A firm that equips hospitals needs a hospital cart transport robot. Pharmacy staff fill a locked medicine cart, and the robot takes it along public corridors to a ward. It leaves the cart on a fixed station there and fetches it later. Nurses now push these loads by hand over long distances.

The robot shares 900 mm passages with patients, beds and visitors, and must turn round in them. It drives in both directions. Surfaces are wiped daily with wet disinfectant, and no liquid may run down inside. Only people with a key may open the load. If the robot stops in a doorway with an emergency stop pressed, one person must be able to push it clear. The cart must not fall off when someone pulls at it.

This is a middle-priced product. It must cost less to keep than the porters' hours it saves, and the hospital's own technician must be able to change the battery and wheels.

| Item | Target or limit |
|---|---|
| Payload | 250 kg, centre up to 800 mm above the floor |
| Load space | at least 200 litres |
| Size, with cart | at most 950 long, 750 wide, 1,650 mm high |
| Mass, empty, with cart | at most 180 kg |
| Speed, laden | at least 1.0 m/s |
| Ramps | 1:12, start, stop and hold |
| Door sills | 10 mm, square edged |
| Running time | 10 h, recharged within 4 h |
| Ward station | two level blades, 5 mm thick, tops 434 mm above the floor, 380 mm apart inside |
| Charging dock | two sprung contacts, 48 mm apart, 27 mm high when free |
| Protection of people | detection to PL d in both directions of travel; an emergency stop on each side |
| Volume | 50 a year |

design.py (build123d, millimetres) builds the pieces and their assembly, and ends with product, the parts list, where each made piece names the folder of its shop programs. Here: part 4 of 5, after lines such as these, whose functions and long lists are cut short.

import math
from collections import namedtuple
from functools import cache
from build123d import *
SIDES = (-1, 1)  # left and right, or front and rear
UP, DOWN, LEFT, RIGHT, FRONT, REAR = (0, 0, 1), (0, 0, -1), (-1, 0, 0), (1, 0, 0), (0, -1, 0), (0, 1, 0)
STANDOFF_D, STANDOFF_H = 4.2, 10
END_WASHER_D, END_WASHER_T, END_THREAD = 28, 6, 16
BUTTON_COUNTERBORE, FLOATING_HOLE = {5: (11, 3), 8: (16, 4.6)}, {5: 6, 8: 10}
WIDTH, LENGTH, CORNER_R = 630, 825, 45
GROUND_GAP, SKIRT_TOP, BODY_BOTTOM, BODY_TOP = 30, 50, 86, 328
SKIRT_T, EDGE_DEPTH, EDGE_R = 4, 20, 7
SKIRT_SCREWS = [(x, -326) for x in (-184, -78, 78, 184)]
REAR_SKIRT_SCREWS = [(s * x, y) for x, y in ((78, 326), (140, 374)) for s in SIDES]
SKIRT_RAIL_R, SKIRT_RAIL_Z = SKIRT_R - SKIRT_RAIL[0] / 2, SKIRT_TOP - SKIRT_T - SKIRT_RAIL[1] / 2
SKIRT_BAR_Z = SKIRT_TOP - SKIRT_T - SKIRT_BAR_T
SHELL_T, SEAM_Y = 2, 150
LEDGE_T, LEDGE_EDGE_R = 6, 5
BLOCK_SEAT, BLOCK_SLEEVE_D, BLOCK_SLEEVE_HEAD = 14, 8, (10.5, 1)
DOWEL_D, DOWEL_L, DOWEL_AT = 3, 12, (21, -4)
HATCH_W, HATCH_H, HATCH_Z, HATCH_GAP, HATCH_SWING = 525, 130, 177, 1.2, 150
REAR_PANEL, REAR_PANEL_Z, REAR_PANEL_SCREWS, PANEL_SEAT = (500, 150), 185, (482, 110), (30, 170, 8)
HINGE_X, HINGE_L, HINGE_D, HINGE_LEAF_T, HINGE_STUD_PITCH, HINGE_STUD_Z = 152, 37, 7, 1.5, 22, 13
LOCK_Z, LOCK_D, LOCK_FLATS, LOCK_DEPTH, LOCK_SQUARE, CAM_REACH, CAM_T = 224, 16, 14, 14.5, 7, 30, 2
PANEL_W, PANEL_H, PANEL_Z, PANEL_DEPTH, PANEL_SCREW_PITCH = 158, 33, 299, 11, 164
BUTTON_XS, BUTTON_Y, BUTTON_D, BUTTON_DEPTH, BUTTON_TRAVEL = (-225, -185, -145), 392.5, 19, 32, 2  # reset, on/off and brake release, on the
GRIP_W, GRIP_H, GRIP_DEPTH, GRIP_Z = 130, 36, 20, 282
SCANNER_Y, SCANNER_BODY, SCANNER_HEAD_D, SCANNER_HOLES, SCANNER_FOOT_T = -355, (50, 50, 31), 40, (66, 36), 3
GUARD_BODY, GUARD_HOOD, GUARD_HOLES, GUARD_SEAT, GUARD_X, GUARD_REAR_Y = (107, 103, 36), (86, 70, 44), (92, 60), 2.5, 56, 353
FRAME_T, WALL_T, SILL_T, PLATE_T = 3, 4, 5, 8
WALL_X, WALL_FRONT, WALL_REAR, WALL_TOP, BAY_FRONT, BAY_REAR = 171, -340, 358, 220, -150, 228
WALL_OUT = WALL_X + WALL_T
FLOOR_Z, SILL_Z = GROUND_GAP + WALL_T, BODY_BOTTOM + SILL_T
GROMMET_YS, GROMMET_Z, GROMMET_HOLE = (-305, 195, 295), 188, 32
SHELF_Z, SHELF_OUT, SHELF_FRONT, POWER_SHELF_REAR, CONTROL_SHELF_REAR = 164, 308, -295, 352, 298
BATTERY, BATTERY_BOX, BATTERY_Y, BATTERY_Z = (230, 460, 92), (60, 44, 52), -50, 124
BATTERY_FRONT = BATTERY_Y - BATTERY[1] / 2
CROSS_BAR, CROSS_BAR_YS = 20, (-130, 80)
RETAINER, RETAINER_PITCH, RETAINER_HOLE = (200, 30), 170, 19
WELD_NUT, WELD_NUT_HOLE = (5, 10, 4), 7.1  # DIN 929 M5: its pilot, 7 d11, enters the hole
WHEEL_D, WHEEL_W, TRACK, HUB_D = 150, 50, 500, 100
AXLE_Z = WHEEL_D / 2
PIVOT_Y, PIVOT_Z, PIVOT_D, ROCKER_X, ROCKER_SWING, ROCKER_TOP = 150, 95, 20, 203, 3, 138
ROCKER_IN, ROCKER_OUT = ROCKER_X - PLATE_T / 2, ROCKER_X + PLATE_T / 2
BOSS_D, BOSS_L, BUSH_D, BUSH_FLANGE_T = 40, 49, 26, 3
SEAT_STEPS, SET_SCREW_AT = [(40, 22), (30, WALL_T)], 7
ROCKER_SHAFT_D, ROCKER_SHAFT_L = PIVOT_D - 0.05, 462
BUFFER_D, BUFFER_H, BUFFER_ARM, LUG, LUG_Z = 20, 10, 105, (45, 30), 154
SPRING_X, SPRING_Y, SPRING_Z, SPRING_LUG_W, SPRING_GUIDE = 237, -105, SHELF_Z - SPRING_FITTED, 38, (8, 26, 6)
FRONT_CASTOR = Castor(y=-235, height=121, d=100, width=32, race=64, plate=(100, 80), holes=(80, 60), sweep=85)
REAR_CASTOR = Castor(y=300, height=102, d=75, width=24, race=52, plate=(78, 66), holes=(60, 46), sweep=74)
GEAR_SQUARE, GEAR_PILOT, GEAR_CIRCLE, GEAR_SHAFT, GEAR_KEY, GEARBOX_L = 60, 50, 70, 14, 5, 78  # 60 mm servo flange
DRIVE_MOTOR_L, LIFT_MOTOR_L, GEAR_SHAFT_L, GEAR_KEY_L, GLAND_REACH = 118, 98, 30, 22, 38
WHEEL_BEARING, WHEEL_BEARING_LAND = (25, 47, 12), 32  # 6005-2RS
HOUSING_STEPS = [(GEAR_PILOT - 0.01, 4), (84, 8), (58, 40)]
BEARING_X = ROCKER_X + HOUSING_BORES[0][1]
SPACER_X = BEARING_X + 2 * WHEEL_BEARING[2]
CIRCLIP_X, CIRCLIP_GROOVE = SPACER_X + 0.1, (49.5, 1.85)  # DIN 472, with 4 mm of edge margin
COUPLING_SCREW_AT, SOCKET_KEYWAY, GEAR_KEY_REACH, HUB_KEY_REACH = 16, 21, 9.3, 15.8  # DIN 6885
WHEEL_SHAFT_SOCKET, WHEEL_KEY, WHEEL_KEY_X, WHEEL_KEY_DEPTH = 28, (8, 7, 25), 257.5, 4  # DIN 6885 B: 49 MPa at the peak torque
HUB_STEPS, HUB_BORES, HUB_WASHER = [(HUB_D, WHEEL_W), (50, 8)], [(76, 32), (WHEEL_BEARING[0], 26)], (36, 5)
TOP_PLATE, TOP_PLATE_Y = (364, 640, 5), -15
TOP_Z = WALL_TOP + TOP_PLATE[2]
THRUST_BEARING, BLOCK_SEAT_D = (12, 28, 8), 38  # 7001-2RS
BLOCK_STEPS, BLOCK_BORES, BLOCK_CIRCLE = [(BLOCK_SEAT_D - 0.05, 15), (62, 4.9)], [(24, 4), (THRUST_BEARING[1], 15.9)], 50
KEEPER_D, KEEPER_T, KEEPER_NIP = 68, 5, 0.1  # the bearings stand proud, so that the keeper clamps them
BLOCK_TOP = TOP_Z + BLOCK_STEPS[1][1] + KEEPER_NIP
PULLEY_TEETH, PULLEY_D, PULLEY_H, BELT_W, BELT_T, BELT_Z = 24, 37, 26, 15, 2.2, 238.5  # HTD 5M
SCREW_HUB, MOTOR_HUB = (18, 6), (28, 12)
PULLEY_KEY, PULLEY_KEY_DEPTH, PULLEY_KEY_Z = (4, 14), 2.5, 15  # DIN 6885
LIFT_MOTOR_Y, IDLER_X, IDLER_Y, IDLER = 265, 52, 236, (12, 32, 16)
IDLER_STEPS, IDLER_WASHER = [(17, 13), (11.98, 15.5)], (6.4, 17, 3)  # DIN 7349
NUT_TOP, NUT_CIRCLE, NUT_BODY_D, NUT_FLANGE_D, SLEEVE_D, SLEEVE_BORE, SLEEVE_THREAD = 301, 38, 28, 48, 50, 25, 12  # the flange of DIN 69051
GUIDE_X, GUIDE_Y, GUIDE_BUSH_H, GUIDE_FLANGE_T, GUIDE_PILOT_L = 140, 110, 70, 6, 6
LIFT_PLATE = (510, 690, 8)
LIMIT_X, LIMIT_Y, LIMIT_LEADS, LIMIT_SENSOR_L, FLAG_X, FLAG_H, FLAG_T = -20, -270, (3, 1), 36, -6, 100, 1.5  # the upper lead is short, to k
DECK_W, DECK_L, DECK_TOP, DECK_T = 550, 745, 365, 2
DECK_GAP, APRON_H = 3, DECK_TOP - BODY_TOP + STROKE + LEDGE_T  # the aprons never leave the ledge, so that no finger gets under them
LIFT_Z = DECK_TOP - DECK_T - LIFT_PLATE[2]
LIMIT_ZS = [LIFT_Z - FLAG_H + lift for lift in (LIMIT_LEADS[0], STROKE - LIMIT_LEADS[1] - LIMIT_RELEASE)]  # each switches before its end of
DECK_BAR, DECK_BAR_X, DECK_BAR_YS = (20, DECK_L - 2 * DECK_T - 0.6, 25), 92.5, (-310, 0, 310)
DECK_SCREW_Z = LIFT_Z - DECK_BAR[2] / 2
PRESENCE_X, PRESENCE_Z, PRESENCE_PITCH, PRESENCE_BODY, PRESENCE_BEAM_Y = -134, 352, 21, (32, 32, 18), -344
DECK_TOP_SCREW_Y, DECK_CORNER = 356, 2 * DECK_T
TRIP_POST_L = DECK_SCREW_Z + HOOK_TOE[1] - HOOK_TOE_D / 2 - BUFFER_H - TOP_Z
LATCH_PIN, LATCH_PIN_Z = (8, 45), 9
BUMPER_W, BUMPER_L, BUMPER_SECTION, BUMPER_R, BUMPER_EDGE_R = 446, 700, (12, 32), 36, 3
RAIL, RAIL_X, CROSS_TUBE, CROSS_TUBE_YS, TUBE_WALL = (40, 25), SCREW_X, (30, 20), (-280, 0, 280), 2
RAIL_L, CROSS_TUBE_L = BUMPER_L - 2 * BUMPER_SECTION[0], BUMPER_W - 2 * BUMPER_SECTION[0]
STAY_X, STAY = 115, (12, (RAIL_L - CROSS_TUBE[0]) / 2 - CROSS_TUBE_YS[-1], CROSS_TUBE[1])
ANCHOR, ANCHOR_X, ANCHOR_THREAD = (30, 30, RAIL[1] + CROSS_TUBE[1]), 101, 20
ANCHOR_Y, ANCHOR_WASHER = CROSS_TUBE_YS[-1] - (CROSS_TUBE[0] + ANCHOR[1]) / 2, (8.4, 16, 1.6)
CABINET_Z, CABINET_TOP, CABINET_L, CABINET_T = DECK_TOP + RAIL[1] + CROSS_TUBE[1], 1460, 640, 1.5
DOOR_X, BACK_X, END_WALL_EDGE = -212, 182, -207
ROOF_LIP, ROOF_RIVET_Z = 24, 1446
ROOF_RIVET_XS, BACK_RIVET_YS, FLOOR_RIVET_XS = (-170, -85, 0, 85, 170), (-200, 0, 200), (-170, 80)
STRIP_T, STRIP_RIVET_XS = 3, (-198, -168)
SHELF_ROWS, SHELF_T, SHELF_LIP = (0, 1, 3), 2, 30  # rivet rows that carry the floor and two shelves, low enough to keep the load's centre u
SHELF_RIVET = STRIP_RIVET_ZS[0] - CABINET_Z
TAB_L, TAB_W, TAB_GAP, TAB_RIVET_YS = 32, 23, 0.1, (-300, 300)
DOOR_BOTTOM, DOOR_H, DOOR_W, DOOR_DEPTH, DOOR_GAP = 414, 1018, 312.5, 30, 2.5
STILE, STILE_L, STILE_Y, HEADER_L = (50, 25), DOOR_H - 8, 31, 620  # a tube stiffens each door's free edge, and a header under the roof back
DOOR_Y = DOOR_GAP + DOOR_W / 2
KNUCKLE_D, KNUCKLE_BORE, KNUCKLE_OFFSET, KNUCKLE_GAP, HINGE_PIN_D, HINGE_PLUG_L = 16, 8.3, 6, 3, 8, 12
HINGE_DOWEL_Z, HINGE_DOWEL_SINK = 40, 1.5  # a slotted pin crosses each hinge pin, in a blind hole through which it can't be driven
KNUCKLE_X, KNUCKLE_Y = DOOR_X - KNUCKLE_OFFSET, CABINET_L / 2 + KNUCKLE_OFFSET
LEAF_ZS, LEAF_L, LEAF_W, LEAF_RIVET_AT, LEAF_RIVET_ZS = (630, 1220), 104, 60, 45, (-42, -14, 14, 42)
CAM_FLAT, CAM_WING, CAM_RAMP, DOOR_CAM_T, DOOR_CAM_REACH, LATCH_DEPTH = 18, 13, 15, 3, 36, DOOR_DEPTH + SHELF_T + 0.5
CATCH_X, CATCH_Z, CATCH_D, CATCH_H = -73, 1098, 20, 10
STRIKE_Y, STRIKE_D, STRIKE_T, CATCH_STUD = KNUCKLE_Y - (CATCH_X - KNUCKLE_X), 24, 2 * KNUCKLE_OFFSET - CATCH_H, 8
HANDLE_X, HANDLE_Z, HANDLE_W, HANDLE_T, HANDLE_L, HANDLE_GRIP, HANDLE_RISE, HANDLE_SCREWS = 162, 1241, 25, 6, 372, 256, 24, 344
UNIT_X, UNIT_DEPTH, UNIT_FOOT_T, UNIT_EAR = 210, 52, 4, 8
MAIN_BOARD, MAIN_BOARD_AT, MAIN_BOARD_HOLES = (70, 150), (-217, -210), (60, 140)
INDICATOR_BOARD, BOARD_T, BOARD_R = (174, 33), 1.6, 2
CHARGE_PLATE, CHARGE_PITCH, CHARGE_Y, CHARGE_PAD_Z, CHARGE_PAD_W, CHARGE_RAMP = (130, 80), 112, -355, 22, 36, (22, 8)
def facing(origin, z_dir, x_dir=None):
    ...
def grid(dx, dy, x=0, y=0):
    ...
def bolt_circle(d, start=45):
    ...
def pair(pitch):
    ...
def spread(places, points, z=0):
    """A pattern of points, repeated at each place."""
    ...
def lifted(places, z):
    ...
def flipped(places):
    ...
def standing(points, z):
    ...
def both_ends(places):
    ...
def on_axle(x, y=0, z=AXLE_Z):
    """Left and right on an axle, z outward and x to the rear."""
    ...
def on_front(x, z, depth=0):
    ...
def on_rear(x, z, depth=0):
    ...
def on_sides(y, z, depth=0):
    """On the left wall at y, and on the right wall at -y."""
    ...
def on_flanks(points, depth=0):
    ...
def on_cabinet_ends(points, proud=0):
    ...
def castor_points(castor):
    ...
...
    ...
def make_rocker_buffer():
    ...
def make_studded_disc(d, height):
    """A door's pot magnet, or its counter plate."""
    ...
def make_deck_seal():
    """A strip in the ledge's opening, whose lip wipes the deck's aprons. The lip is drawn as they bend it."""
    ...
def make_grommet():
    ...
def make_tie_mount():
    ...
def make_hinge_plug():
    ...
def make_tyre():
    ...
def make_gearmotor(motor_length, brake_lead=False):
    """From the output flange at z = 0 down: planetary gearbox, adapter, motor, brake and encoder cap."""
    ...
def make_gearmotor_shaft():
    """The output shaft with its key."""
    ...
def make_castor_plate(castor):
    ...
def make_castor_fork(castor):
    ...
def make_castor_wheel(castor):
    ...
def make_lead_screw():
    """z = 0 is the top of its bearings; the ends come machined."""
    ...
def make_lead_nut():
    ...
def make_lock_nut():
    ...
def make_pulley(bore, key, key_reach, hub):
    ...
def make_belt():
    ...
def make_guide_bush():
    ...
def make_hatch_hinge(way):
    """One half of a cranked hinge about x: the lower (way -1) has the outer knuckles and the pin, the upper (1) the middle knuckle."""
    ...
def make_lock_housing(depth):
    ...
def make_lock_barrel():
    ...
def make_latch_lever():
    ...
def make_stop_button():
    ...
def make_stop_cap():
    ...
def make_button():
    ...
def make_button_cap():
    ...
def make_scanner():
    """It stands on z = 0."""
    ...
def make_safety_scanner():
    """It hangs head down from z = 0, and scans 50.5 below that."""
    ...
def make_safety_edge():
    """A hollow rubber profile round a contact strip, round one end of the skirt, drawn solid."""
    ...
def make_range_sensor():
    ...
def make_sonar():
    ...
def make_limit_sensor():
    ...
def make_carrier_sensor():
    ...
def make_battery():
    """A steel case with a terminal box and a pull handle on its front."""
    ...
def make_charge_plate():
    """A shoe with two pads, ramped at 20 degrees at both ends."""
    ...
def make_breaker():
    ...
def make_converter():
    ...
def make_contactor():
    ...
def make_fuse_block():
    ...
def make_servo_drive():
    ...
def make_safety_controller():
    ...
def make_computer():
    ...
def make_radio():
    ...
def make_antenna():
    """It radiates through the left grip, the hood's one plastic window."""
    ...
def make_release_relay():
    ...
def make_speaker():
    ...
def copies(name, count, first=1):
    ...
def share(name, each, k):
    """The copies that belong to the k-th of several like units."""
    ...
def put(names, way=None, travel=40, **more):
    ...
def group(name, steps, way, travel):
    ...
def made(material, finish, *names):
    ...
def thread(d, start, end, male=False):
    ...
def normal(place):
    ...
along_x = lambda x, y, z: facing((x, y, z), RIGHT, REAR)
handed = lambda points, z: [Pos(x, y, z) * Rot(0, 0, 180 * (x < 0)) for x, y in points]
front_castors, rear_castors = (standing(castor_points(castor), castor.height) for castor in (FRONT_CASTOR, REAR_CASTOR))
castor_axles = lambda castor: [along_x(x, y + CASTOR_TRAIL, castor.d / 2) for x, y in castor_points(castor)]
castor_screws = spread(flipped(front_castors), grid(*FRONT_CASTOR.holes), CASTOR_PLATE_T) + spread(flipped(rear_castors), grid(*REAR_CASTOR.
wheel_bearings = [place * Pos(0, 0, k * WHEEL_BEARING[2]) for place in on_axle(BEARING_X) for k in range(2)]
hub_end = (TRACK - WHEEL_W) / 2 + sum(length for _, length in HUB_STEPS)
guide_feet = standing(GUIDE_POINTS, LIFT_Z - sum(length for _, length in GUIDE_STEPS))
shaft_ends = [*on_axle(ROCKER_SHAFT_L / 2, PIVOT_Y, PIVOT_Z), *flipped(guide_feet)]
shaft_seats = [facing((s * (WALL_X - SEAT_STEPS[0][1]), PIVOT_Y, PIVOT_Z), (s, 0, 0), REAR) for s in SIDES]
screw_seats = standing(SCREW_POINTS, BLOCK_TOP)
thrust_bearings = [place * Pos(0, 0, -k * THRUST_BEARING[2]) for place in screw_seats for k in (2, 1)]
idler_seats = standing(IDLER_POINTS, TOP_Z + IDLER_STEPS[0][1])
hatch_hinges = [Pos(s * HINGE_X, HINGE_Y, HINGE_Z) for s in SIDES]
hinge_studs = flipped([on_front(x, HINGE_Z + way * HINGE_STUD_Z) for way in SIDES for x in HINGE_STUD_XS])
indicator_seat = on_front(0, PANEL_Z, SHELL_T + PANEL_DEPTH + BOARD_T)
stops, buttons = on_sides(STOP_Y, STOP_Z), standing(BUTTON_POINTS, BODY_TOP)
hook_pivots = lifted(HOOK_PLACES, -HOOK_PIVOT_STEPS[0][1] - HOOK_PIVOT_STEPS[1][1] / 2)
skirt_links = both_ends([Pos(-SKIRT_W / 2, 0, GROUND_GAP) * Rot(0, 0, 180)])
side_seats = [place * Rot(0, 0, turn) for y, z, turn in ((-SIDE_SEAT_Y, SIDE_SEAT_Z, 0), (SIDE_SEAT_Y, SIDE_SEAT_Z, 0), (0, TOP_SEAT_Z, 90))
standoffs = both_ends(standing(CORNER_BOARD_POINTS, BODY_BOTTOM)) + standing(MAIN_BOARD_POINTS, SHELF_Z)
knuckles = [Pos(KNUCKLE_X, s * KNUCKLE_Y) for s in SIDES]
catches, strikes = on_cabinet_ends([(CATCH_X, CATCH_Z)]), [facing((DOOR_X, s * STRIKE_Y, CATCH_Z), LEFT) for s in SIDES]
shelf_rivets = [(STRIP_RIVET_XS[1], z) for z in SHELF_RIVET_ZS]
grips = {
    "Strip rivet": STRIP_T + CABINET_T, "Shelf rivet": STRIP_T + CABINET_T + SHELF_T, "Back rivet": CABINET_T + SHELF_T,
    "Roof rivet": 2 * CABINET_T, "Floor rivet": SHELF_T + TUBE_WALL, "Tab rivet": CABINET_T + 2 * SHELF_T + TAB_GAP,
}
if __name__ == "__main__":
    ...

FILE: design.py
    screws = {
        "Castor screw": ("ISO4762", 8, 12), "End screw": ("ISO7380", 8, 20), "Housing screw": ("ISO4762", 6, 16), "Gearbox screw": ("ISO4762", 5, 25),
        "Set screw": ("ISO4026", 6, 10), "Top plate screw": ("ISO4762", 10, 20), "Block screw": ("ISO10642", 5, 16), "Bush screw": ("ISO4762", 4, 12),
        "Lift motor screw": ("ISO7380", 5, 12), "Pulley screw": ("ISO4026", 5, 6), "Idler bolt": ("ISO4762", 6, 50), "Sleeve screw": ("ISO7380", 5, 12),
        "Plate screw": ("ISO10642", 8, 20), "Pin screw": ("ISO4762", 6, 16), "Flag screw": ("ISO7380", 4, 8), "Deck screw": ("ISO7380", 8, 16),
        "Sensor screw": ("ISO7380", 4, 8), "Column screw": ("ISO7380", 6, 16), "Corner screw": ("ISO4762", 6, 30), "Skirt screw": ("ISO7380", 4, 8),
        "Post screw": ("ISO4762", 4, 50), "Scanner screw": ("ISO7380", 5, 8), "Retainer screw": ("ISO7380", 5, 12), "Unit screw": ("ISO7380", 4, 8),
        "Board screw": ("ISO7380", 3, 6), "Coupling screw": ("ISO4026", 5, 8), "Cam screw": ("ISO7380", 5, 8), "Nut screw": ("ISO4762", 5, 20),
        "Guide screw": ("ISO7380", 8, 16), "Bracket screw": ("ISO7380", 4, 8), "Anchor screw": ("ISO4762", 8, 20), "Panel screw": ("ISO7380", 4, 10),
        "Deck top screw": ("ISO7380", 4, 10), "Guard screw": ("ISO4762", 5, 40), "Link screw": ("ISO10642", 5, 30), "Handle screw": ("ISO7380", 6, 20),
        "Hook screw": ("ISO4762", 6, 30), "Trip screw": ("ISO10642", 5, 16),
    }
    near_plastics = ("Unit screw", "Scanner screw", "Guard screw", "Skirt screw", "Post screw", "Corner screw", "Board screw", "Sensor screw")  # liquid thread lock cracks ABS and PC
    screw = lambda name: make_screw(*screws[name])
    rivet = lambda name: make_rivet(grips[name])
    unit_feet = [*FLOOR_FEET, *POWER_FEET, *CONTROL_FEET, *SPEAKER_FEET, *RELAY_BOX_FEET, *flipped(spread([CHARGE_PLACE], pair(CHARGE_PITCH)))]

    assembly = Compound(children=[
        Pos(0, 0, GROUND_GAP) * make_floor_pan(),  # Floor pan-1
        *[along_x(x, 0, 0) * make_side_wall() for x in (-WALL_OUT, WALL_X)],  # Side wall
        Pos(0, 0, SHELF_Z) * make_power_shelf(),  # Power shelf-1
        Pos(0, 0, SHELF_Z) * make_control_shelf(),  # Control shelf-1
        *[place * make_front_castor_pad() for place in handed(castor_points(FRONT_CASTOR), FRONT_CASTOR.height)],  # Front castor pad
        Pos(0, FRONT_CASTOR.y, FRONT_CASTOR.height - PLATE_T) * make_castor_beam(),  # Castor beam-1
        *[Pos(0, y, BATTERY_Z - FRAME_T - CROSS_BAR) * Rot(0, 0, 90) * make_cross_bar() for y in CROSS_BAR_YS],  # Cross bar
        Pos(0, 0, BATTERY_Z - FRAME_T) * make_battery_shelf(),  # Battery shelf-1
        *[place * make_nut(*WELD_NUT) for place in flipped(standing(RETAINER_POINTS, BATTERY_Z - FRAME_T))],  # Weld nut
        Pos(0, 0, BODY_BOTTOM) * make_sill_plate(),  # Sill plate-1
        Pos(0, 0, BODY_BOTTOM) * make_rear_sill_plate(),  # Rear sill plate-1
        *[place * make_corner_pad() for place in standing(PAD_POINTS, WALL_TOP)],  # Corner pad
        *[place * make_stop_lug() for place in handed(BUFFER_POINTS, LUG_Z)],  # Stop lug
        *[place * make_shaft_seat() for place in shaft_seats],  # Shaft seat
        along_x(0, PIVOT_Y, PIVOT_Z) * make_axle_tube(),  # Axle tube-1
        *[place * facing((SEAT_STEPS[0][0] / 2 - 0.02, 0, SET_SCREW_AT), RIGHT) * screw("Set screw") for place in shaft_seats],  # Set screw
        *[place * make_rocker_buffer() for place in flipped(standing(BUFFER_POINTS, LUG_Z))],  # Rocker buffer
        *[along_x(x - 2, y, GROMMET_Z) * make_grommet() for x, y in GROMMET_POINTS],  # Grommet
        *[place * make_tie_mount() for place in TIE_MOUNT_PLACES],  # Tie mount
        along_x(-ROCKER_SHAFT_L / 2, PIVOT_Y, PIVOT_Z) * make_rocker_shaft(),  # Rocker shaft-1
        *[along_x(x, 0, AXLE_Z) * make_rocker_web() for x in (-ROCKER_OUT, ROCKER_IN)],  # Rocker web
        *[place * make_castor_pad() for place in rear_castors],  # Castor pad
        *[place * make_spring_lug() for place in handed(SPRING_POINTS, SPRING_Z - PLATE_T)],  # Spring lug
        *[place * make_spring_guide() for z in (SPRING_Z, SHELF_Z - SPRING_GUIDE[2]) for place in standing(SPRING_POINTS, z)],  # Spring guide
        *[place * make_rocker_spring() for place in standing(SPRING_POINTS, SPRING_Z)],  # Rocker spring
        *[place * make_rocker_boss() for place in on_axle(ROCKER_X - BOSS_L / 2, PIVOT_Y, PIVOT_Z)],  # Rocker boss
        *[facing((s * ROCKER_X + k * BOSS_L / 2, PIVOT_Y, PIVOT_Z), (k, 0, 0)) * make_rocker_bush() for s in SIDES for k in SIDES],  # Rocker bush
        *[place * make_bearing_housing() for place in on_axle(ROCKER_X)],  # Bearing housing
        *[place * screw("Housing screw") for place in spread(on_axle(ROCKER_OUT), bolt_circle(GEAR_CIRCLE, 0), HOUSING_STEPS[1][1])],  # Housing screw
        *[place * screw("Gearbox screw") for place in spread(on_axle(ROCKER_OUT), bolt_circle(GEAR_CIRCLE), HOUSING_STEPS[1][1])],  # Gearbox screw
        *[place * make_gearmotor(DRIVE_MOTOR_L, brake_lead=True) for place in on_axle(ROCKER_IN)],  # Drive gearmotor
        *[place * make_gearmotor_shaft() for place in on_axle(ROCKER_IN)],  # Drive output shaft
        *[place * make_ring(WHEEL_BEARING_LAND + 0.6, *WHEEL_BEARING[1:]) for place in wheel_bearings],  # Wheel bearing outer ring
        *[place * make_ring(WHEEL_BEARING[0], WHEEL_BEARING_LAND, WHEEL_BEARING[2]) for place in wheel_bearings],  # Wheel bearing inner ring
        *[place * make_circlip() for place in on_axle(CIRCLIP_X)],  # Circlip
        *[place * make_wheel_shaft() for place in on_axle(ROCKER_X)],  # Wheel shaft

        *[place * COUPLING_SCREW_PLACE * screw("Coupling screw") for place in on_axle(ROCKER_X)],  # Coupling screw
        *[place * make_wheel_spacer() for place in on_axle(SPACER_X)],  # Wheel spacer
        *[place * Pos(WHEEL_BEARING[0] / 2 - WHEEL_KEY_DEPTH, 0) * make_wheel_key() for place in on_axle(WHEEL_KEY_X)],  # Wheel key
        *[place * make_wheel_hub() for place in on_axle((TRACK - WHEEL_W) / 2)],  # Wheel hub
        *[place * make_tyre() for place in on_axle((TRACK - WHEEL_W) / 2)],  # Tyre
        *[place * make_hub_washer() for place in on_axle(hub_end)],  # Hub washer
        *[place * make_end_washer() for place in shaft_ends],  # End washer
        *[place * screw("End screw") for place in on_axle(hub_end + HUB_WASHER[1]) + lifted(shaft_ends, END_WASHER_T)],  # End screw
        *[place * make_castor_plate(FRONT_CASTOR) for place in front_castors],  # Front castor plate
        *[place * make_castor_fork(FRONT_CASTOR) for place in front_castors],  # Front castor fork
        *[place * make_castor_wheel(FRONT_CASTOR) for place in castor_axles(FRONT_CASTOR)],  # Front castor wheel
        *[place * make_castor_plate(REAR_CASTOR) for place in rear_castors],  # Castor plate
        *[place * make_castor_fork(REAR_CASTOR) for place in rear_castors],  # Castor fork
        *[place * make_castor_wheel(REAR_CASTOR) for place in castor_axles(REAR_CASTOR)],  # Castor wheel
        *[place * screw("Castor screw") for place in castor_screws],  # Castor screw
        Pos(0, BATTERY_Y, BATTERY_Z) * make_battery(),  # Battery-1
        facing((0, BATTERY_FRONT, BATTERY_Z), FRONT, LEFT) * make_battery_retainer(),  # Battery retainer-1
        *[facing((x, BATTERY_FRONT - FRAME_T, BATTERY_Z + RETAINER_HOLE), FRONT) * screw("Retainer screw") for x, _ in RETAINER_POINTS],  # Retainer screw
        *[place * screw("Retainer screw") for place in standing(RETAINER_POINTS, BATTERY_Z + FRAME_T)],  # Retainer screw
        BREAKER_PLACE * make_breaker(),  # Main breaker-1
        CONVERTER_PLACE * make_converter(),  # Converter-1
        *[place * make_contactor() for place in CONTACTOR_PLACES],  # Contactor
        FUSE_BLOCK_PLACE * make_fuse_block(),  # Fuse block-1
        *[place * make_servo_drive() for place in SERVO_PLACES],  # Servo drive
        SAFETY_PLACE * make_safety_controller(),  # Safety controller-1
        COMPUTER_PLACE * make_computer(),  # Computer-1
        RADIO_PLACE * make_radio(),  # Radio-1
        ANTENNA_PLACE * make_antenna(),  # Antenna-1
        RELAY_BOX_PLACE * make_release_relay(),  # Release relay-1
        SPEAKER_PLACE * make_speaker(),  # Speaker-1
        CHARGE_PLACE * make_charge_plate(),  # Charging contacts-1
        *[place * screw("Unit screw") for place in lifted(unit_feet, UNIT_FOOT_T)],  # Unit screw
        SCANNER_PLACE * make_scanner(),  # Laser scanner-1
        *[place * screw("Scanner screw") for place in spread([SCANNER_PLACE], grid(*SCANNER_HOLES), SCANNER_FOOT_T)],  # Scanner screw
        *[place * make_safety_scanner() for place in GUARD_PLACES],  # Safety scanner
        *[place * screw("Guard screw") for place in spread(flipped(lifted(GUARD_PLACES[:2], -GUARD_BODY[2])) + GUARD_PLACES[2:], grid(*GUARD_HOLES), -GUARD_SEAT)],  # Guard screw
        *[place * make_ring(3, STANDOFF_D, STANDOFF_H) for place in standoffs],  # Standoff
        *[place * make_corner_board() for place in both_ends(lifted(CORNER_BOARD_PLACES, BODY_BOTTOM + STANDOFF_H))],  # Corner board
        Pos(*MAIN_BOARD_AT, SHELF_Z + STANDOFF_H) * make_main_board(),  # Main board-1
        *[place * screw("Board screw") for place in lifted(standoffs, STANDOFF_H + BOARD_T)],  # Board screw
        Pos(0, 0, WALL_TOP) * make_top_plate(),  # Top plate-1
        *[place * screw("Top plate screw") for place in standing(PAD_POINTS, TOP_Z)],  # Top plate screw
        *[place * make_bearing_block() for place in standing(SCREW_POINTS, TOP_Z - BLOCK_STEPS[0][1])],  # Bearing block
        *[place * make_ring(18, *THRUST_BEARING[1:]) for place in thrust_bearings],  # Thrust bearing outer ring
        *[place * make_ring(THRUST_BEARING[0], 17.6, THRUST_BEARING[2]) for place in thrust_bearings],  # Thrust bearing inner ring
        *[place * make_bearing_keeper() for place in screw_seats],  # Bearing keeper
        *[place * screw("Block screw") for place in spread(screw_seats, bolt_circle(BLOCK_CIRCLE), KEEPER_T)],  # Block screw
        *[place * make_lead_screw() for place in screw_seats],  # Lead screw
        *[place * make_lead_nut() for place in standing(SCREW_POINTS, NUT_TOP)],  # Lead nut
        *[place * Pos(THRUST_BEARING[0] / 2 - PULLEY_KEY_DEPTH, 0, PULLEY_KEY_Z) * make_key(*PULLEY_KEY) for place in screw_seats],  # Pulley key
        *[place * make_pulley(THRUST_BEARING[0], PULLEY_KEY[0], 7.8, SCREW_HUB) for place in screw_seats],  # Screw pulley
        *[place * make_lock_nut() for place in flipped(thrust_bearings[::2])],  # Lock nut
        LIFT_MOTOR_PLACE * make_gearmotor(LIFT_MOTOR_L),  # Lift gearmotor-1
        LIFT_MOTOR_PLACE * make_gearmotor_shaft(),  # Lift output shaft-1
        *[place * screw("Lift motor screw") for place in spread([LIFT_MOTOR_PLACE], bolt_circle(GEAR_CIRCLE), TOP_PLATE[2])],  # Lift motor screw
        Pos(0, LIFT_MOTOR_Y, BLOCK_TOP) * make_pulley(GEAR_SHAFT, GEAR_KEY, GEAR_KEY_REACH, MOTOR_HUB),  # Motor pulley-1
        Pos(0, LIFT_MOTOR_Y, BLOCK_TOP) * PULLEY_SCREW_PLACE * Pos(0, 0, -1) * screw("Pulley screw"),  # Pulley screw-1
        Pos(0, 0, BELT_Z) * make_belt(),  # Lift belt-1
        *[place * make_idler_post() for place in standing(IDLER_POINTS, TOP_Z)],  # Idler post
        *[place * make_ring(IDLER[0], 18.6, IDLER[2]) for place in idler_seats],  # Idler inner ring
        *[place * make_ring(19, *IDLER[1:]) for place in idler_seats],  # Idler roller
        *[place * make_ring(*IDLER_WASHER) for place in lifted(idler_seats, IDLER[2]) + flipped(standing(IDLER_POINTS, WALL_TOP))],  # Idler washer
        *[place * screw("Idler bolt") for place in lifted(idler_seats, IDLER[2] + IDLER_WASHER[2])],  # Idler bolt
        *[place * make_nylon_nut(6, 10, 5.2, 1.8) for place in flipped(standing(IDLER_POINTS, WALL_TOP - IDLER_WASHER[2]))],  # Idler nut
        *[place * make_guide_bush() for place in standing(GUIDE_POINTS, TOP_Z - GUIDE_PILOT_L)],  # Guide bush
        *[place * screw("Bush screw") for place in spread(standing(GUIDE_POINTS, TOP_Z), bolt_circle(NUT_CIRCLE), GUIDE_FLANGE_T)],  # Bush screw
        *[place * make_guide_post() for place in guide_feet],  # Guide post
        *[place * make_ring(16, END_WASHER_D, 2) for place in guide_feet],  # Stop ring
        *[place * make_nut_sleeve() for place in standing(SCREW_POINTS, NUT_TOP)],  # Nut sleeve
        *[place * screw("Nut screw") for place in spread(flipped(standing(SCREW_POINTS, NUT_TOP)), bolt_circle(NUT_CIRCLE), 10)],  # Nut screw
        facing((LIMIT_X, LIMIT_Y, TOP_Z), LEFT, REAR) * make_limit_bracket(),  # Limit bracket-1
        *[place * screw("Bracket screw") for place in standing(BRACKET_POINTS, TOP_Z + FRAME_T)],  # Bracket screw
        *[along_x(LIMIT_X, LIMIT_Y, z) * make_limit_sensor() for z in LIMIT_ZS],  # Limit sensor
        *[along_x(LIMIT_X, LIMIT_Y, z) * make_nut(12, 18, 6) for z in LIMIT_ZS],  # Sensor nut
        Pos(0, 0, LIFT_Z) * make_lift_plate(),  # Lift plate-1
        *[place * screw("Sleeve screw") for place in spread(standing(SCREW_POINTS, LIFT_Z), bolt_circle(NUT_CIRCLE), LIFT_PLATE[2] - BUTTON_COUNTERBORE[5][1])],  # Sleeve screw
        *[place * screw("Plate screw") for place in standing(BAR_POINTS, LIFT_Z + LIFT_PLATE[2])],  # Plate screw
        *[place * screw("Guide screw") for place in standing(GUIDE_POINTS, LIFT_Z + LIFT_PLATE[2] - BUTTON_COUNTERBORE[8][1])],  # Guide screw
        *[place * make_deck_bar() for place in handed(pair(2 * DECK_BAR_X), DECK_SCREW_Z)],  # Deck bar
        *[place * make_carrier_hook() for place in HOOK_PLACES],  # Carrier hook
        *[place * make_hook_pivot() for place in hook_pivots],  # Hook pivot
        *[place * screw("Hook screw") for place in flipped(hook_pivots)],  # Hook screw
        *[place * make_trip_post() for place in standing(TRIP_POINTS, TOP_Z)],  # Trip post
        *[place * screw("Trip screw") for place in flipped(standing(TRIP_POINTS, WALL_TOP))],  # Trip screw
        *[place * make_rocker_buffer() for place in standing(TRIP_POINTS, TOP_Z + TRIP_POST_L)],  # Trip buffer
        along_x(FLAG_X, LIMIT_Y, LIFT_Z) * make_limit_flag(),  # Limit flag-1
        *[place * screw("Flag screw") for place in flipped(standing(FLAG_POINTS, LIFT_Z - FLAG_T))],  # Flag screw
        *[place * make_locating_pin() for place in standing(PIN_POINTS, LIFT_Z + LIFT_PLATE[2])],  # Locating pin
        *[place * screw("Pin screw") for place in flipped(standing(PIN_POINTS, LIFT_Z))],  # Pin screw
        Pos(0, 0, DECK_TOP) * make_deck(),  # Deck-1
        *[place * make_deck_corner() for place in standing(grid(DECK_W - DECK_CORNER, DECK_L - DECK_CORNER), DECK_TOP - APRON_H)],  # Deck corner
        *[place * screw("Deck top screw") for place in standing(DECK_TOP_POINTS, DECK_TOP)],  # Deck top screw
        *[place * screw("Deck screw") for place in both_ends([facing((s * DECK_BAR_X, -DECK_L / 2, DECK_SCREW_Z), FRONT) for s in SIDES])],  # Deck screw
        PRESENCE_PLACE * make_carrier_sensor(),  # Carrier sensor-1
        *[place * screw("Sensor screw") for place in spread([PRESENCE_PLACE], pair(PRESENCE_PITCH), DECK_T)],  # Sensor screw
        Pos(0, 0, SKIRT_TOP - SKIRT_T) * make_skirt(),  # Skirt-1
        Pos(0, 0, SKIRT_TOP - SKIRT_T) * make_rear_skirt(),  # Rear skirt-1
        *[place * make_safety_edge() for place in both_ends([Pos(0, 0, GROUND_GAP)])],  # Safety edge
        *[place * make_skirt_link() for place in skirt_links],  # Skirt link
        *[place * hole * screw("Link screw") for place in skirt_links for hole in LINK_HOLE_PLACES],  # Link screw
        Pos(0, 0, SKIRT_BAR_Z) * make_skirt_bar(),  # Skirt bar-1
        Pos(0, 0, SKIRT_BAR_Z) * make_rear_skirt_bar(),  # Rear skirt bar-1
        *[place * make_skirt_rail() for place in both_ends([Pos(0, 0, SKIRT_RAIL_Z)])],  # Skirt rail
        *[place * screw("Skirt screw") for place in standing(SKIRT_SCREWS + REAR_SKIRT_SCREWS, SKIRT_TOP)],  # Skirt screw
        *[place * make_slot_post() for place in lifted(SLOT_POST_PLACES, SKIRT_TOP - SKIRT_T)],  # Slot post
        *[place * screw("Post screw") for place in flipped(standing(SLOT_POST_POINTS, SKIRT_BAR_Z))],  # Post screw
        *[place * make_corner_column() for place in standing(COLUMN_POINTS, SILL_Z)],  # Corner column
        *[place * screw("Column screw") for place in flipped(standing(COLUMN_POINTS, BODY_BOTTOM))],  # Column screw
        Location() * make_front_shell(),  # Front shell-1
        Location() * make_rear_shell(),  # Rear shell-1
        *[on_rear(x, REAR_PANEL_Z, SHELL_T) * make_panel_seat() for x, _ in pair(REAR_PANEL_SCREWS[0])],  # Panel seat
        *[place * make_panel_seat() for place in side_seats],  # Panel seat
        on_rear(0, REAR_PANEL_Z, SHELL_T) * make_rear_panel(),  # Rear panel-1
        *[place * screw("Panel screw") for place in spread([on_rear(0, REAR_PANEL_Z)], grid(*REAR_PANEL_SCREWS))],  # Panel screw
        *[place * Rot(0, 180, 0) * make_side_panel() for place in on_sides(0, BODY_BOTTOM)],  # Side panel
        *[place * screw("Panel screw") for place in on_flanks(SIDE_SCREW_POINTS)],  # Panel screw
        Pos(0, 0, BODY_TOP - LEDGE_T) * make_ledge(),  # Ledge-1
        Pos(0, 0, BODY_TOP) * make_deck_seal(),  # Deck seal-1
        *[place * make_ring(1.8, DOWEL_D + 0.04, DOWEL_L) for place in standing(DOWEL_POINTS, BODY_TOP - LEDGE_T)],  # Corner dowel
        *[place * make_corner_block() for place in lifted(CORNER_PLACES, BODY_TOP)],  # Corner block
        *[place * make_corner_sleeve() for place in standing(COLUMN_POINTS, BODY_TOP)],  # Corner sleeve
        *[place * screw("Corner screw") for place in standing(COLUMN_POINTS, BODY_TOP + BLOCK_SEAT)],  # Corner screw
        Pos(0, -LENGTH / 2 + SHELL_T, HATCH_Z + HATCH_H / 2 - 4) * make_hatch_stop(),  # Hatch stop-1
        on_front(0, HATCH_Z) * make_hatch(),  # Hatch-1
        *[place * make_hatch_hinge(-1) for place in hatch_hinges],  # Hatch hinge fixed half
        *[place * make_hatch_hinge(1) for place in hatch_hinges],  # Hatch hinge moving half
        *[place * make_ring(0, 3, 8) for place in hinge_studs],  # Hinge stud
        *[place * make_nylon_nut(3, 5.5, 2.4, 1.6) for place in lifted(hinge_studs, SHELL_T + HINGE_LEAF_T)],  # Hinge nut
        *[place * make_sensor_pod() for place in POD_PLACES],  # Sensor pod
        *[place * POD_FLOOR * make_range_sensor() for place in POD_PLACES],  # Range sensor
        *[place * make_sonar() for place in SONAR_PLACES],  # Ultrasonic sensor
        *[place * make_side_grip() for place in on_sides(0, GRIP_Z, SHELL_T)],  # Side grip
        on_front(0, PANEL_Z) * make_indicator_window(),  # Indicator window-1
        on_front(0, PANEL_Z, SHELL_T) * make_indicator_housing(),  # Indicator housing-1
        indicator_seat * make_indicator_board(),  # Indicator board-1
        *[place * make_tapping_screw() for place in flipped(spread([indicator_seat], pair(PANEL_SCREW_PITCH)))],  # Indicator screw
        *[place * make_stop_button() for place in stops],  # Stop button
        *[place * make_stop_cap() for place in stops],  # Stop button cap
        *[place * make_nut(22, 27, 5) for place in lifted(flipped(stops), SHELL_T)],  # Stop button nut
        buttons[0] * make_button(),  # Reset button-1
        buttons[0] * make_button_cap(),  # Reset button cap-1
        buttons[1] * make_button(),  # Power button-1
        buttons[1] * make_button_cap(),  # Power button cap-1
        buttons[2] * make_button(),  # Release button-1
        buttons[2] * make_button_cap(),  # Release button cap-1
        *[place * make_nut(BUTTON_D, 22, 3) for place in lifted(flipped(buttons), LEDGE_T)],  # Button nut
        LOCK_PLACES[0] * make_lock_housing(LOCK_DEPTH),  # Lock housing-1
        *[place * make_lock_housing(LATCH_DEPTH) for place in LOCK_PLACES[1:]],  # Latch housing
        *[place * make_nut(LOCK_D, 19, 4) for place in (lock * Pos(0, 0, t) for lock, t in zip(flipped(LOCK_PLACES), (SHELL_T, *[CABINET_T + STILE[1]] * 2)))],  # Housing nut
        LOCK_PLACES[0] * make_lock_barrel(),  # Lock barrel-1
        *[place * make_latch_lever() for place in LOCK_PLACES[1:]],  # Latch lever
        LOCK_PLACES[0] * Pos(0, 0, -LOCK_DEPTH) * make_lock_cam(),  # Lock cam-1
        *[place * make_door_cam() for place in lifted(LOCK_PLACES[1:], -LATCH_DEPTH)],  # Door cam
        *[place * screw("Cam screw") for place in lifted(flipped(LOCK_PLACES[:1]), LOCK_DEPTH + CAM_T) + lifted(flipped(LOCK_PLACES[1:]), LATCH_DEPTH + DOOR_CAM_T)],  # Cam screw
        *[place * make_carrier_rail() for place in both_ends([Pos(-RAIL_X, 0, DECK_TOP)])],  # Carrier rail
        *[place * make_rail_cap() for place in both_ends([facing((s * RAIL_X, -RAIL_L / 2, DECK_TOP + RAIL[1] / 2), REAR, RIGHT) for s in SIDES])],  # Rail cap
        *[Pos(0, y, DECK_TOP + RAIL[1]) * Rot(0, 0, -90) * make_cross_tube() for y in CROSS_TUBE_YS],  # Cross tube
        *[place * make_wall_seat() for place in standing(grid(2 * RAIL_X, CABINET_L - CROSS_TUBE[1]), CABINET_Z - CROSS_TUBE[1] / 2)],  # Wall seat
        *[place * make_bumper_stay() for place in standing(grid(2 * STAY_X, RAIL_L - STAY[1]), CABINET_Z - STAY[2] / 2)],  # Bumper stay
        *[place * make_anchor_block() for place in standing(ANCHOR_POINTS, DECK_TOP)],  # Anchor block
        *[place * make_ring(0, LATCH_PIN[0] + 0.02, LATCH_PIN[1]) for place in both_ends(flipped([Pos(ANCHOR_X, -ANCHOR_Y, DECK_TOP) * LATCH_PIN_PLACE]))],  # Latch pin
        *[place * make_ring(*ANCHOR_WASHER) for place in standing(ANCHOR_POINTS, CABINET_Z + SHELF_T)],  # Anchor washer
        *[place * screw("Anchor screw") for place in standing(ANCHOR_POINTS, CABINET_Z + SHELF_T + ANCHOR_WASHER[2])],  # Anchor screw

        *[place * make_bumper_half() for place in both_ends([Pos(0, 0, CABINET_Z - BUMPER_SECTION[1] / 2)])],  # Bumper half
        facing((BACK_X, 0, CABINET_Z), LEFT, UP) * make_cabinet_shell(),  # Cabinet shell-1
        Pos(0, 0, CABINET_TOP) * make_cabinet_roof(),  # Cabinet roof-1
        Pos(0, 0, CABINET_Z) * make_cabinet_floor(),  # Cabinet floor-1
        *[Pos(0, 0, z + SHELF_RIVET) * Rot(180, 0, 0) * make_cabinet_shelf() for z in SHELF_RIVET_ZS[1:]],  # Cabinet shelf
        facing((DOOR_X, -DOOR_Y, DOOR_BOTTOM), RIGHT, UP) * make_front_door(),  # Front door-1
        facing((DOOR_X, DOOR_Y, DOOR_BOTTOM), RIGHT, UP) * make_rear_door(),  # Rear door-1
        *[facing((DOOR_X + CABINET_T + STILE[1] * (s < 0), s * STILE_Y, DOOR_BOTTOM + DOOR_H / 2), (s, 0, 0), (0, s, 0)) * make_door_stile() for s in SIDES],  # Door stile
        Pos(DOOR_X + DOOR_DEPTH + RAIL[1] / 2, 0, CABINET_TOP - CABINET_T - RAIL[0]) * make_door_header(),  # Door header-1
        knuckles[0] * Pos(0, 0, DOOR_BOTTOM) * make_front_hinge_strip(),  # Front hinge strip-1
        knuckles[1] * Pos(0, 0, DOOR_BOTTOM) * make_rear_hinge_strip(),  # Rear hinge strip-1
        *[facing((KNUCKLE_X, s * KNUCKLE_Y, z), (0, 0, s), (0, -s, 0)) * make_hinge_leaf() for s in SIDES for z in LEAF_ZS],  # Hinge leaf
        *[place * Pos(0, 0, z + k * (LEAF_L + KNUCKLE_GAP) / 2 - 1.4) * make_ring(8.4, KNUCKLE_D, 2.8) for place in knuckles for z in LEAF_ZS for k in SIDES],  # Hinge washer
        *[place * make_hinge_pin() for place in lifted(knuckles, DOOR_BOTTOM + HINGE_PLUG_L)],  # Hinge pin
        *[place * make_hinge_plug() for place in flipped(lifted(knuckles, DOOR_BOTTOM)) + lifted(knuckles, DOOR_BOTTOM + DOOR_H)],  # Hinge plug
        *[facing((KNUCKLE_X, s * (KNUCKLE_Y + KNUCKLE_D / 2 - HINGE_DOWEL_SINK), DOOR_BOTTOM + HINGE_DOWEL_Z), (0, -s, 0)) * make_ring(1.8, DOWEL_D + 0.04, DOWEL_L) for s in SIDES],  # Hinge dowel
        *[place * make_push_handle() for place in on_cabinet_ends([(HANDLE_X, HANDLE_Z)])],  # Push handle
        *[place * make_handle_backing() for place in on_cabinet_ends([(HANDLE_X, HANDLE_Z)], -CABINET_T)],  # Handle backing
        *[place * screw("Handle screw") for place in on_cabinet_ends(HANDLE_POINTS, HANDLE_T)],  # Handle screw
        *[place * make_studded_disc(CATCH_D, CATCH_H) for place in catches],  # Door magnet
        *[place * make_studded_disc(STRIKE_D, STRIKE_T) for place in strikes],  # Door strike
        *[place * make_nylon_nut(4, 7, 3.2, 1.8) for place in lifted(flipped(catches + strikes), CABINET_T)],  # Catch nut
        *[place * rivet("Strip rivet") for place in on_cabinet_ends([p for p in STRIP_RIVETS if p not in shelf_rivets], STRIP_T)],  # Strip rivet
        *[facing((DOOR_X - STRIP_T, s * (KNUCKLE_Y - LEAF_RIVET_AT), z + dz), LEFT) * rivet("Strip rivet") for s in SIDES for z in LEAF_ZS for dz in LEAF_RIVET_ZS],  # Leaf rivet
        *[place * rivet("Shelf rivet") for place in on_cabinet_ends(shelf_rivets, STRIP_T)],  # Shelf rivet
        *[along_x(BACK_X, y, z) * rivet("Back rivet") for z in SHELF_RIVET_ZS for y in BACK_RIVET_YS],  # Back rivet
        *[along_x(BACK_X, y, z) * rivet("Tab rivet") for z in SHELF_RIVET_ZS for y in TAB_RIVET_YS],  # Tab rivet
        *[place * rivet("Roof rivet") for place in on_cabinet_ends(ROOF_RIVETS, CABINET_T) + [along_x(BACK_X + CABINET_T, y, ROOF_RIVET_Z) for y in BACK_RIVET_YS]],  # Roof rivet
        *[Pos(x, y, CABINET_Z + SHELF_T) * rivet("Floor rivet") for x in FLOOR_RIVET_XS for y in CROSS_TUBE_YS],  # Floor rivet
    ])

    WHITE, BLACK, GREY, PALE = "#e9e9e4", "#141416", "#7d8584 paint", "#a9aba2 paint"
    DRIVE_UNIT = "brushless servo gearmotor 23 N m 150 rpm, 24 V 400 W, planetary gearbox 20:1, spring brake 26 N m at the output with its own lead, absolute sin/cos safety encoder"
    LIFT_UNIT = "brushless servo gearmotor 6 N m 300 rpm, 24 V 200 W, planetary gearbox 10:1, spring brake 12 N m at the output, absolute multi-turn encoder"
    CASTOR, LARGE_CASTOR = "swivel castor 75 mm, polyurethane tread, ball races, 150 kg", "low-built swivel castor 100 mm, polyurethane tread, ball races, 300 kg"
    LEAD_SCREW, HATCH_HINGE = "self-locking trapezoidal lead screw Tr16 x 3 with flanged bronze nut, packed with lithium grease EP2", "cranked hinge 37 mm, stainless"
    RADIAL = "deep groove ball bearing 6005-2RS 25x47x12, greased for life"
    THRUST, ROLLER = "angular contact ball bearing 7001-2RS 12x28x8, greased for life", "track roller bearing 3201-2RS 12x32x16"
    LOCK, STOP = "quarter-turn cam lock M16 with key cylinder and detent", "emergency stop button 22 mm, latching, two NC contacts 24 V 3 A"
    flange_threads = [thread(5, (x, y, 0), (x, y, -12)) for x, y in bolt_circle(GEAR_CIRCLE)]
    LATCH = "quarter-turn lever latch M16, grip 32, with key cylinder and detent"
    spindle_thread = lambda end: thread(5, (0, 0, -end), (0, 0, 10 - end))
    button_kinds = [("Reset", "momentary", "#1f5fbf"), ("Power", "latching", WHITE), ("Release", "latching", "#e8c020")]
    lock_housings = ["Lock housing-1", *copies("Latch housing", 2)]
    sides = [(1, "left", LEFT, RIGHT), (2, "right", RIGHT, LEFT)]
    ends = [(1, "Front", FRONT), (2, "Rear", REAR)]
    corners = list(enumerate(("front left", "front right", "rear left", "rear right"), 1))
    locks = list(zip((1, 2, 3), ("hatch lock", "front latch", "rear latch"), ("hatch", "front door", "rear door"), ("Lock barrel-1", *copies("Latch lever", 2)), LOCK_PLACES))
    numbered = lambda k, *names: [f"{name}-{k}" for name in names]
    cams = ["Lock cam-1", *copies("Door cam", 2)]
    castor_parts = [numbered(k, f"{kind} plate", f"{kind} fork", f"{kind} wheel") for kind in ("Front castor", "Castor") for k in (1, 2)]

    def lock_steps(k):
        _, _, _, spindle, place = locks[k - 1]
        out = normal(place)
        return [put(lock_housings[k - 1], out), put(f"Housing nut-{k}", -out), put(spindle, out), put(cams[k - 1], -out), put(f"Cam screw-{k}", -out)]

    def castor_steps(k):
        return [put(castor_parts[k - 1], DOWN, 130), put(share("Castor screw", 4, k), DOWN, 130)]

    def rocker_steps(k, side, out, inward):
        bearings = [put(numbered(n, "Wheel bearing outer ring", "Wheel bearing inner ring"), out) for n in (2 * k - 1, 2 * k)]
        hub = [put(f"Bearing housing-{k}"), *bearings, put(f"Circlip-{k}", out), put(f"Wheel shaft-{k}", inward, 90), put(f"Wheel spacer-{k}", out), put(f"Wheel key-{k}", REAR)]
        steps = [
            put(f"Rocker web-{k}"), put(f"Rocker boss-{k}", out), put(f"Castor pad-{k}", DOWN), put(f"Spring lug-{k}", out), put(f"Spring guide-{k}", UP),
            put(f"Rocker bush-{2 * k - 1}", LEFT), put(f"Rocker bush-{2 * k}", RIGHT),
            *group(f"{side} wheel bearing", hub, out, 40), put(numbered(k, "Drive gearmotor", "Drive output shaft"), inward),
            put(share("Gearbox screw", 4, k), out, 90), put(f"Coupling screw-{k}", FRONT, 60), put(share("Housing screw", 4, k), out, 80),
            *group(f"{side} drive wheel", [put(f"Wheel hub-{k}"), put(f"Tyre-{k}", out, 60)], out, 60),
            put(f"Hub washer-{k}", out), put(f"End screw-{k}", out),
        ]
        return [*group(f"{side} rocker unit", steps, out, 260), put(f"End washer-{k}", out, 90), put(f"End screw-{k + 2}", out, 90), put(f"Rocker spring-{k}", out, 90)]

    def lift_screw_steps(k):
        bearings = [put(numbered(n, "Thrust bearing outer ring", "Thrust bearing inner ring"), UP) for n in (2 * k - 1, 2 * k)]
        spindle = [
            put(numbered(k, "Lead screw", "Lead nut")), put(f"Nut sleeve-{k}", UP, 70), put(share("Nut screw", 4, k), DOWN),
            put(f"Pulley key-{k}", RIGHT), put(f"Screw pulley-{k}", DOWN, 60),
        ]
        return [
            put(f"Bearing block-{k}", UP), *bearings, put(f"Bearing keeper-{k}", UP), put(share("Block screw", 4, k), UP),
            *group(f"lift spindle {k}", spindle, UP, 60), put(f"Lock nut-{k}", DOWN),
        ]

    def door_steps(k, end):
        door = [put(f"{end} door-1"), put(f"Door stile-{k}", RIGHT), put(share("Hinge leaf", 2, k), LEFT), put(share("Leaf rivet", 8, k), LEFT),
                put(f"Door strike-{k}", LEFT), put(f"Catch nut-{k + 2}", RIGHT), *lock_steps(k + 1)]
        return [*group(f"{end.lower()} door unit", door, LEFT, 60), put(share("Hinge washer", 4, k), LEFT),
                put(f"Hinge pin-{k}", UP, DOOR_H + 40), put(f"Hinge plug-{k + 2}", UP, 50)]

    clinched = ("Sill plate-1", "Rear sill plate-1", "Control shelf-1")
    frame_order = [
        put("Floor pan-1"), put("Side wall-1", LEFT), put("Side wall-2", RIGHT), put("Shaft seat-1", RIGHT), put("Shaft seat-2", LEFT), put("Axle tube-1", UP, 180),
        put(copies("Front castor pad", 2), DOWN, 110), put("Castor beam-1", DOWN, 100), put(copies("Cross bar", 2), UP, 130), put(copies("Corner pad", 8), UP, 50), put(copies("Stop lug", 4), UP, 70),
        *[step for k, (plate, way) in enumerate(zip(clinched, (DOWN, DOWN, LEFT)), 1) for step in group(f"clinched plate {k}", [put(plate), put(share("Standoff", 4, k), DOWN)], way, 70)],
        put("Power shelf-1", RIGHT), put(copies("Spring guide", 2, 3), DOWN), *group("battery tray", [put("Battery shelf-1"), put(copies("Weld nut", 2), DOWN)], UP, 110),
        put(copies("Grommet", 2), LEFT), put(copies("Grommet", 3, 3), RIGHT), put(copies("Rocker buffer", 4), DOWN),
        put(copies("Tie mount", 2), REAR), put(copies("Tie mount", 2, 3), UP), put(copies("Tie mount", 2, 7), LEFT, 30), put("Tie mount-9", path=[[0, 0, -8], [0, -130, 0]]), put("Tie mount-10", FRONT, 25), put("Tie mount-11", RIGHT, 30),
        put("Rocker shaft-1", LEFT, ROCKER_SHAFT_L), put(copies("Set screw", 2), REAR),
        put(copies("Safety scanner", 2), DOWN, 100), put(copies("Guard screw", 8), DOWN, 100),
    ]
    skirt_order = [
        put("Skirt rail-1"), put("Skirt bar-1", UP), *[put(f"Skirt link-{k}", out) for k, _, out, _ in sides],
        *group("rear skirt frame", [put("Skirt rail-2"), put("Rear skirt bar-1", UP)], UP, 40), *[put(share("Link screw", 2, k), out) for k, _, out, _ in sides], put(copies("Safety edge", 2), UP),
        put(["Skirt-1", "Rear skirt-1"], UP), put(copies("Skirt screw", 8), UP), put(copies("Slot post", 4), UP),
        put("Charging contacts-1", DOWN), put(copies("Unit screw", 2, 27), DOWN),
    ]
    electrics_order = [
        put(copies("Servo drive", 2), path=[[0, 0, 4], [0, 28, 0], [0, 0, 200]]), put(copies("Unit screw", 4), UP),
        put(["Main breaker-1", "Converter-1", *copies("Contactor", 2), "Fuse block-1", "Servo drive-3", "Safety controller-1", "Computer-1", "Radio-1"], UP, 70),
        put("Release relay-1", UP), put(copies("Unit screw", 18, 5) + copies("Unit screw", 2, 25), UP), put("Laser scanner-1", UP, 60), put(copies("Scanner screw", 4), UP),
        put("Safety scanner-3", UP, 60), put(copies("Guard screw", 4, 9), UP, 60), put("Tie mount-12", UP),
        put([*copies("Corner board", 4), "Main board-1"], UP), put(copies("Board screw", 12), UP),
        *group("battery pack", [put("Battery-1"), put("Battery retainer-1", FRONT, 60), put(copies("Retainer screw", 2), FRONT)], FRONT, 620),
        put(copies("Retainer screw", 2, 3), UP),
    ]
    lift_order = [
        put("Top plate-1"), put(copies("Trip post", 2), UP), put(copies("Trip screw", 2), DOWN), put(copies("Trip buffer", 2), UP),
        put(copies("Guide bush", 4), UP), put(copies("Bush screw", 16), UP, 80),
        put(["Lift gearmotor-1", "Lift output shaft-1"], DOWN), put(copies("Lift motor screw", 4), UP),
        put("Motor pulley-1", UP), put("Pulley screw-1", REAR),
        *[step for k, _ in corners for step in lift_screw_steps(k)],
        put("Lift belt-1", in_place="wound"),  # endless: laid slack over the spindles from above, then tensioned by the idlers
        put(copies("Idler post", 2), UP), *[put(numbered(k, "Idler inner ring", "Idler roller"), UP) for k in (1, 2)],
        put(copies("Idler washer", 2), UP), put(copies("Idler bolt", 2), UP, 60), put(copies("Idler washer", 2, 3), DOWN), put(copies("Idler nut", 2), DOWN),
        put(copies("Guide post", 4), UP, 150), put(copies("Stop ring", 4), DOWN), put(copies("End washer", 4, 3), DOWN), put(copies("End screw", 4, 5), DOWN),
        put(["Limit bracket-1", "Speaker-1"], UP), put(copies("Unit screw", 2, 23) + copies("Bracket screw", 2), UP), put(copies("Limit sensor", 2), LEFT), put(copies("Sensor nut", 2), RIGHT, 20),
    ]
    hatch_order = [
        put("Hatch-1"), put(copies("Hinge stud", 4, 5), FRONT), put(copies("Sensor pod", 2), REAR), put(copies("Range sensor", 2), -normal(POD_PLACES[0] * POD_FLOOR)),
    ]
    hood_order = [
        put("Front shell-1"), put(copies("Hinge stud", 4), FRONT), put("Rear shell-1", REAR), put("Hatch stop-1", REAR), put(copies("Panel seat", 2), FRONT),
        *[put(copies("Panel seat", 6, 3)[k - 1::2], inward) for k, _, _, inward in sides],
        put("Ledge-1", UP), put(copies("Corner dowel", 4), UP), put("Deck seal-1", UP),
        *group("hatch panel", hatch_order, FRONT, 50),
        *[put(numbered(k, "Hatch hinge fixed half", "Hatch hinge moving half"), REAR) for k in (1, 2)], put(copies("Hinge nut", 8), REAR), *lock_steps(1),
        put("Indicator housing-1", REAR), put("Indicator window-1", FRONT), put("Indicator board-1", REAR), put(copies("Indicator screw", 2), REAR),
        *[put(f"Ultrasonic sensor-{k}", -normal(place)) for k, place in enumerate(SONAR_PLACES, 1)],
        *[step for k, _, out, inward in sides for step in (put(f"Side grip-{k}", inward), put(numbered(k, "Stop button", "Stop button cap"), out), put(f"Stop button nut-{k}", inward))],
        put("Antenna-1", RIGHT), *[put(numbered(1, f"{name} button", f"{name} button cap"), UP) for name, _, _ in button_kinds], put(copies("Button nut", 3), path=[[0, 0, -40], [0, -100, 0], [0, 0, -210]]),
    ]
    platform_order = [
        put("Lift plate-1"), put([*copies("Deck bar", 2), *copies("Tie mount", 2, 5)], DOWN), put(copies("Plate screw", 6), UP), put(copies("Locating pin", 2), UP), put(copies("Pin screw", 2), DOWN),
        put("Limit flag-1", DOWN), put(copies("Flag screw", 2), DOWN),
        put(copies("Carrier hook", 2), DOWN, 70), *[put(name, way) for k, way in ((1, LEFT), (2, RIGHT)) for name in numbered(k, "Hook pivot", "Hook screw")],
    ]
    carrier_order = [
        put(copies("Carrier rail", 2)), *[put(share("Rail cap", 2, k), out) for k, _, out in ends],
        put(copies("Cross tube", 3) + copies("Wall seat", 4), UP), put(copies("Anchor block", 4) + copies("Bumper stay", 4), UP, 50),
        put("Bumper half-1", FRONT, 360), put("Bumper half-2", REAR, 360), put("Latch pin-1", LEFT), put("Latch pin-2", RIGHT),
    ]
    cabinet_order = [
        *carrier_order, put("Cabinet floor-1", UP), put(copies("Floor rivet", 6), UP), put(copies("Anchor washer", 4), UP), put(copies("Anchor screw", 4), UP),
        put("Cabinet shell-1", RIGHT, 400), put("Cabinet shelf-1", LEFT, 400),
        put(copies("Back rivet", 6) + copies("Tab rivet", 4), RIGHT),
        *[step for k, end, out in ends for step in (
            *group(f"{end.lower()} hinge", [put(f"{end} hinge strip-1"), put(f"Hinge plug-{k}", DOWN)], out, 40),
            put(share("Strip rivet", 13, k)[:6] + share("Shelf rivet", 3, k)[:2], out))],
        *[step for k, end, _ in ends for step in door_steps(k, end)],
        *[put(f"Hinge dowel-{k}", out) for k, _, out in ends],
        put("Cabinet shelf-2", UP, 650), *[step for k, _, out in ends for step in (put(f"Door magnet-{k}", out), put(f"Catch nut-{k}", -Vector(out)))],
        put(copies("Handle backing", 2), UP, 420), *[step for k, _, out in ends for step in (put(f"Push handle-{k}", out), put(share("Handle screw", 2, k), out))],
        *group("roof unit", [put("Cabinet roof-1"), put("Door header-1", DOWN)], UP, 60), put(copies("Back rivet", 3, 7) + copies("Tab rivet", 2, 5) + copies("Roof rivet", 3, 11), RIGHT),
        *[put(share("Strip rivet", 13, k)[6:] + share("Shelf rivet", 3, k)[2:] + share("Roof rivet", 5, k), out) for k, _, out in ends],
    ]
    deck_counts = {
        "Lift plate": 1, "Deck": 1, "Lead nut": 4, "Nut sleeve": 4, "Guide post": 4, "Stop ring": 4, "Sleeve screw": 16, "Nut screw": 16, "Guide screw": 4, "Plate screw": 6, "Deck bar": 2,
        "Limit flag": 1, "Flag screw": 2, "Locating pin": 2, "Pin screw": 2, "Deck screw": 4, "Carrier sensor": 1, "Sensor screw": 2,
        "Deck corner": 4, "Deck top screw": 2, "Hook pivot": 2, "Hook screw": 2,
    }
    carrier_counts = {
        "Carrier rail": 2, "Rail cap": 4, "Cross tube": 3, "Wall seat": 4, "Bumper half": 2, "Cabinet shell": 1, "Cabinet roof": 1, "Cabinet floor": 1, "Cabinet shelf": 2,
        "Front hinge strip": 1, "Rear hinge strip": 1, "Hinge washer": 8, "Hinge pin": 2, "Hinge plug": 4, "Push handle": 2, "Door magnet": 2, "Catch nut": 2,
        "Bumper stay": 4, "Anchor block": 4, "Anchor washer": 4, "Anchor screw": 4, "Latch pin": 2, "Door header": 1, "Handle backing": 2, "Handle screw": 4,
        "Strip rivet": 26, "Shelf rivet": 6, "Back rivet": 9, "Tab rivet": 6, "Roof rivet": 13, "Floor rivet": 6, "Hinge dowel": 2,
    }
    mount_bases = ["Battery shelf-1"] * 2 + ["Control shelf-1", "Power shelf-1"] + ["Lift plate-1"] * 2 + ["Side wall-2"] * 2 + ["Battery shelf-1", "Floor pan-1", "Side wall-1", "Safety scanner-3"]
    hatch_counts = {"Hatch": 1, "Hatch hinge moving half": 2, "Sensor pod": 2, "Range sensor": 2, "Lock housing": 1, "Housing nut": 1}
    counted = lambda counts: [name for piece, count in counts.items() for name in copies(piece, count)]
    journal_z = BEARING_X - ROCKER_X + WHEEL_BEARING[2]

    product = {
        "name": "Hospital cart transport robot",
        "yearly": 50,
        "pieces": {
            **made("mild steel S235", f"{BLACK} paint", "Floor pan", "Side wall", "Power shelf", "Control shelf", "Castor beam", "Cross bar", "Battery shelf", "Sill plate",
                   "Corner pad", "Stop lug", "Shaft seat", "Axle tube", "Rocker web", "Castor pad", "Rocker boss", "Rear sill plate", "Front castor pad", "Spring lug", "Spring guide", "Deck corner"),
            **made("mild steel S235", "zinc steel", "Battery retainer", "Top plate", "Bearing keeper", "Limit bracket", "Skirt bar", "Rear skirt bar", "Skirt rail", "Lock cam"),
            **made("structural steel S355", "zinc steel", "End washer", "Hub washer", "Door cam", "Carrier hook"),
            **made("spring steel", "zinc steel", "Rocker spring"),
            **made("steel DC01", f"{BLACK} paint", "Deck", "Limit flag"),
            **made("steel C45", "blackened steel", "Rocker shaft", "Bearing housing", "Wheel shaft", "Wheel spacer", "Wheel hub", "Bearing block", "Idler post"),
            **made("steel C45", "steel", "Guide post"),
            **made("stainless steel 303", "stainless steel", "Locating pin", "Hinge pin", "Hook pivot"),
            **made("aluminium 6061-T6", "aluminium", "Nut sleeve", "Lift plate", "Deck bar", "Corner column", "Trip post", "Handle backing"),
            **made("aluminium 6061-T6", f"{WHITE} paint", "Skirt link"),
            **made("aluminium 6061-T6", GREY, "Slot post", "Wall seat", "Anchor block", "Bumper stay"),
            **made("aluminium 5052-H32", f"{WHITE} paint", "Front shell", "Rear shell", "Ledge", "Hatch stop", "Hatch", "Rear panel", "Side panel", "Panel seat"),
            **made("aluminium 5052-H32", PALE, "Cabinet shell", "Cabinet roof", "Cabinet floor", "Cabinet shelf", "Front door", "Rear door", "Push handle"),
            **made("aluminium 6063-T6", PALE, "Front hinge strip", "Rear hinge strip", "Hinge leaf", "Door stile", "Door header"),
            **made("aluminium 6063-T6", GREY, "Carrier rail", "Cross tube"),
            **made("aluminium 5052-H32", GREY, "Rail cap"),
            **made("aluminium 6061-T4", GREY, "Bumper half"),
            **made("ABS", f"{WHITE} plastic", "Skirt", "Rear skirt"),
            **made("ABS", f"{BLACK} plastic", "Corner block", "Indicator housing"),
            **made("resin", f"{WHITE} plastic", "Sensor pod", "Side grip"),
            **made("acrylic", "#b4b6b0 plastic", "Indicator window"),
            **made("FR4", "green", "Main board", "Corner board", "Indicator board"),
            **{name: {"bought": f"{standard} M{d}x{length}" + (" with nylon patch lock" if name in near_plastics else " with thread lock"), "finish": "blackened steel" if standard == "ISO4762" else "zinc steel"}
               for name, (standard, d, length) in screws.items()},
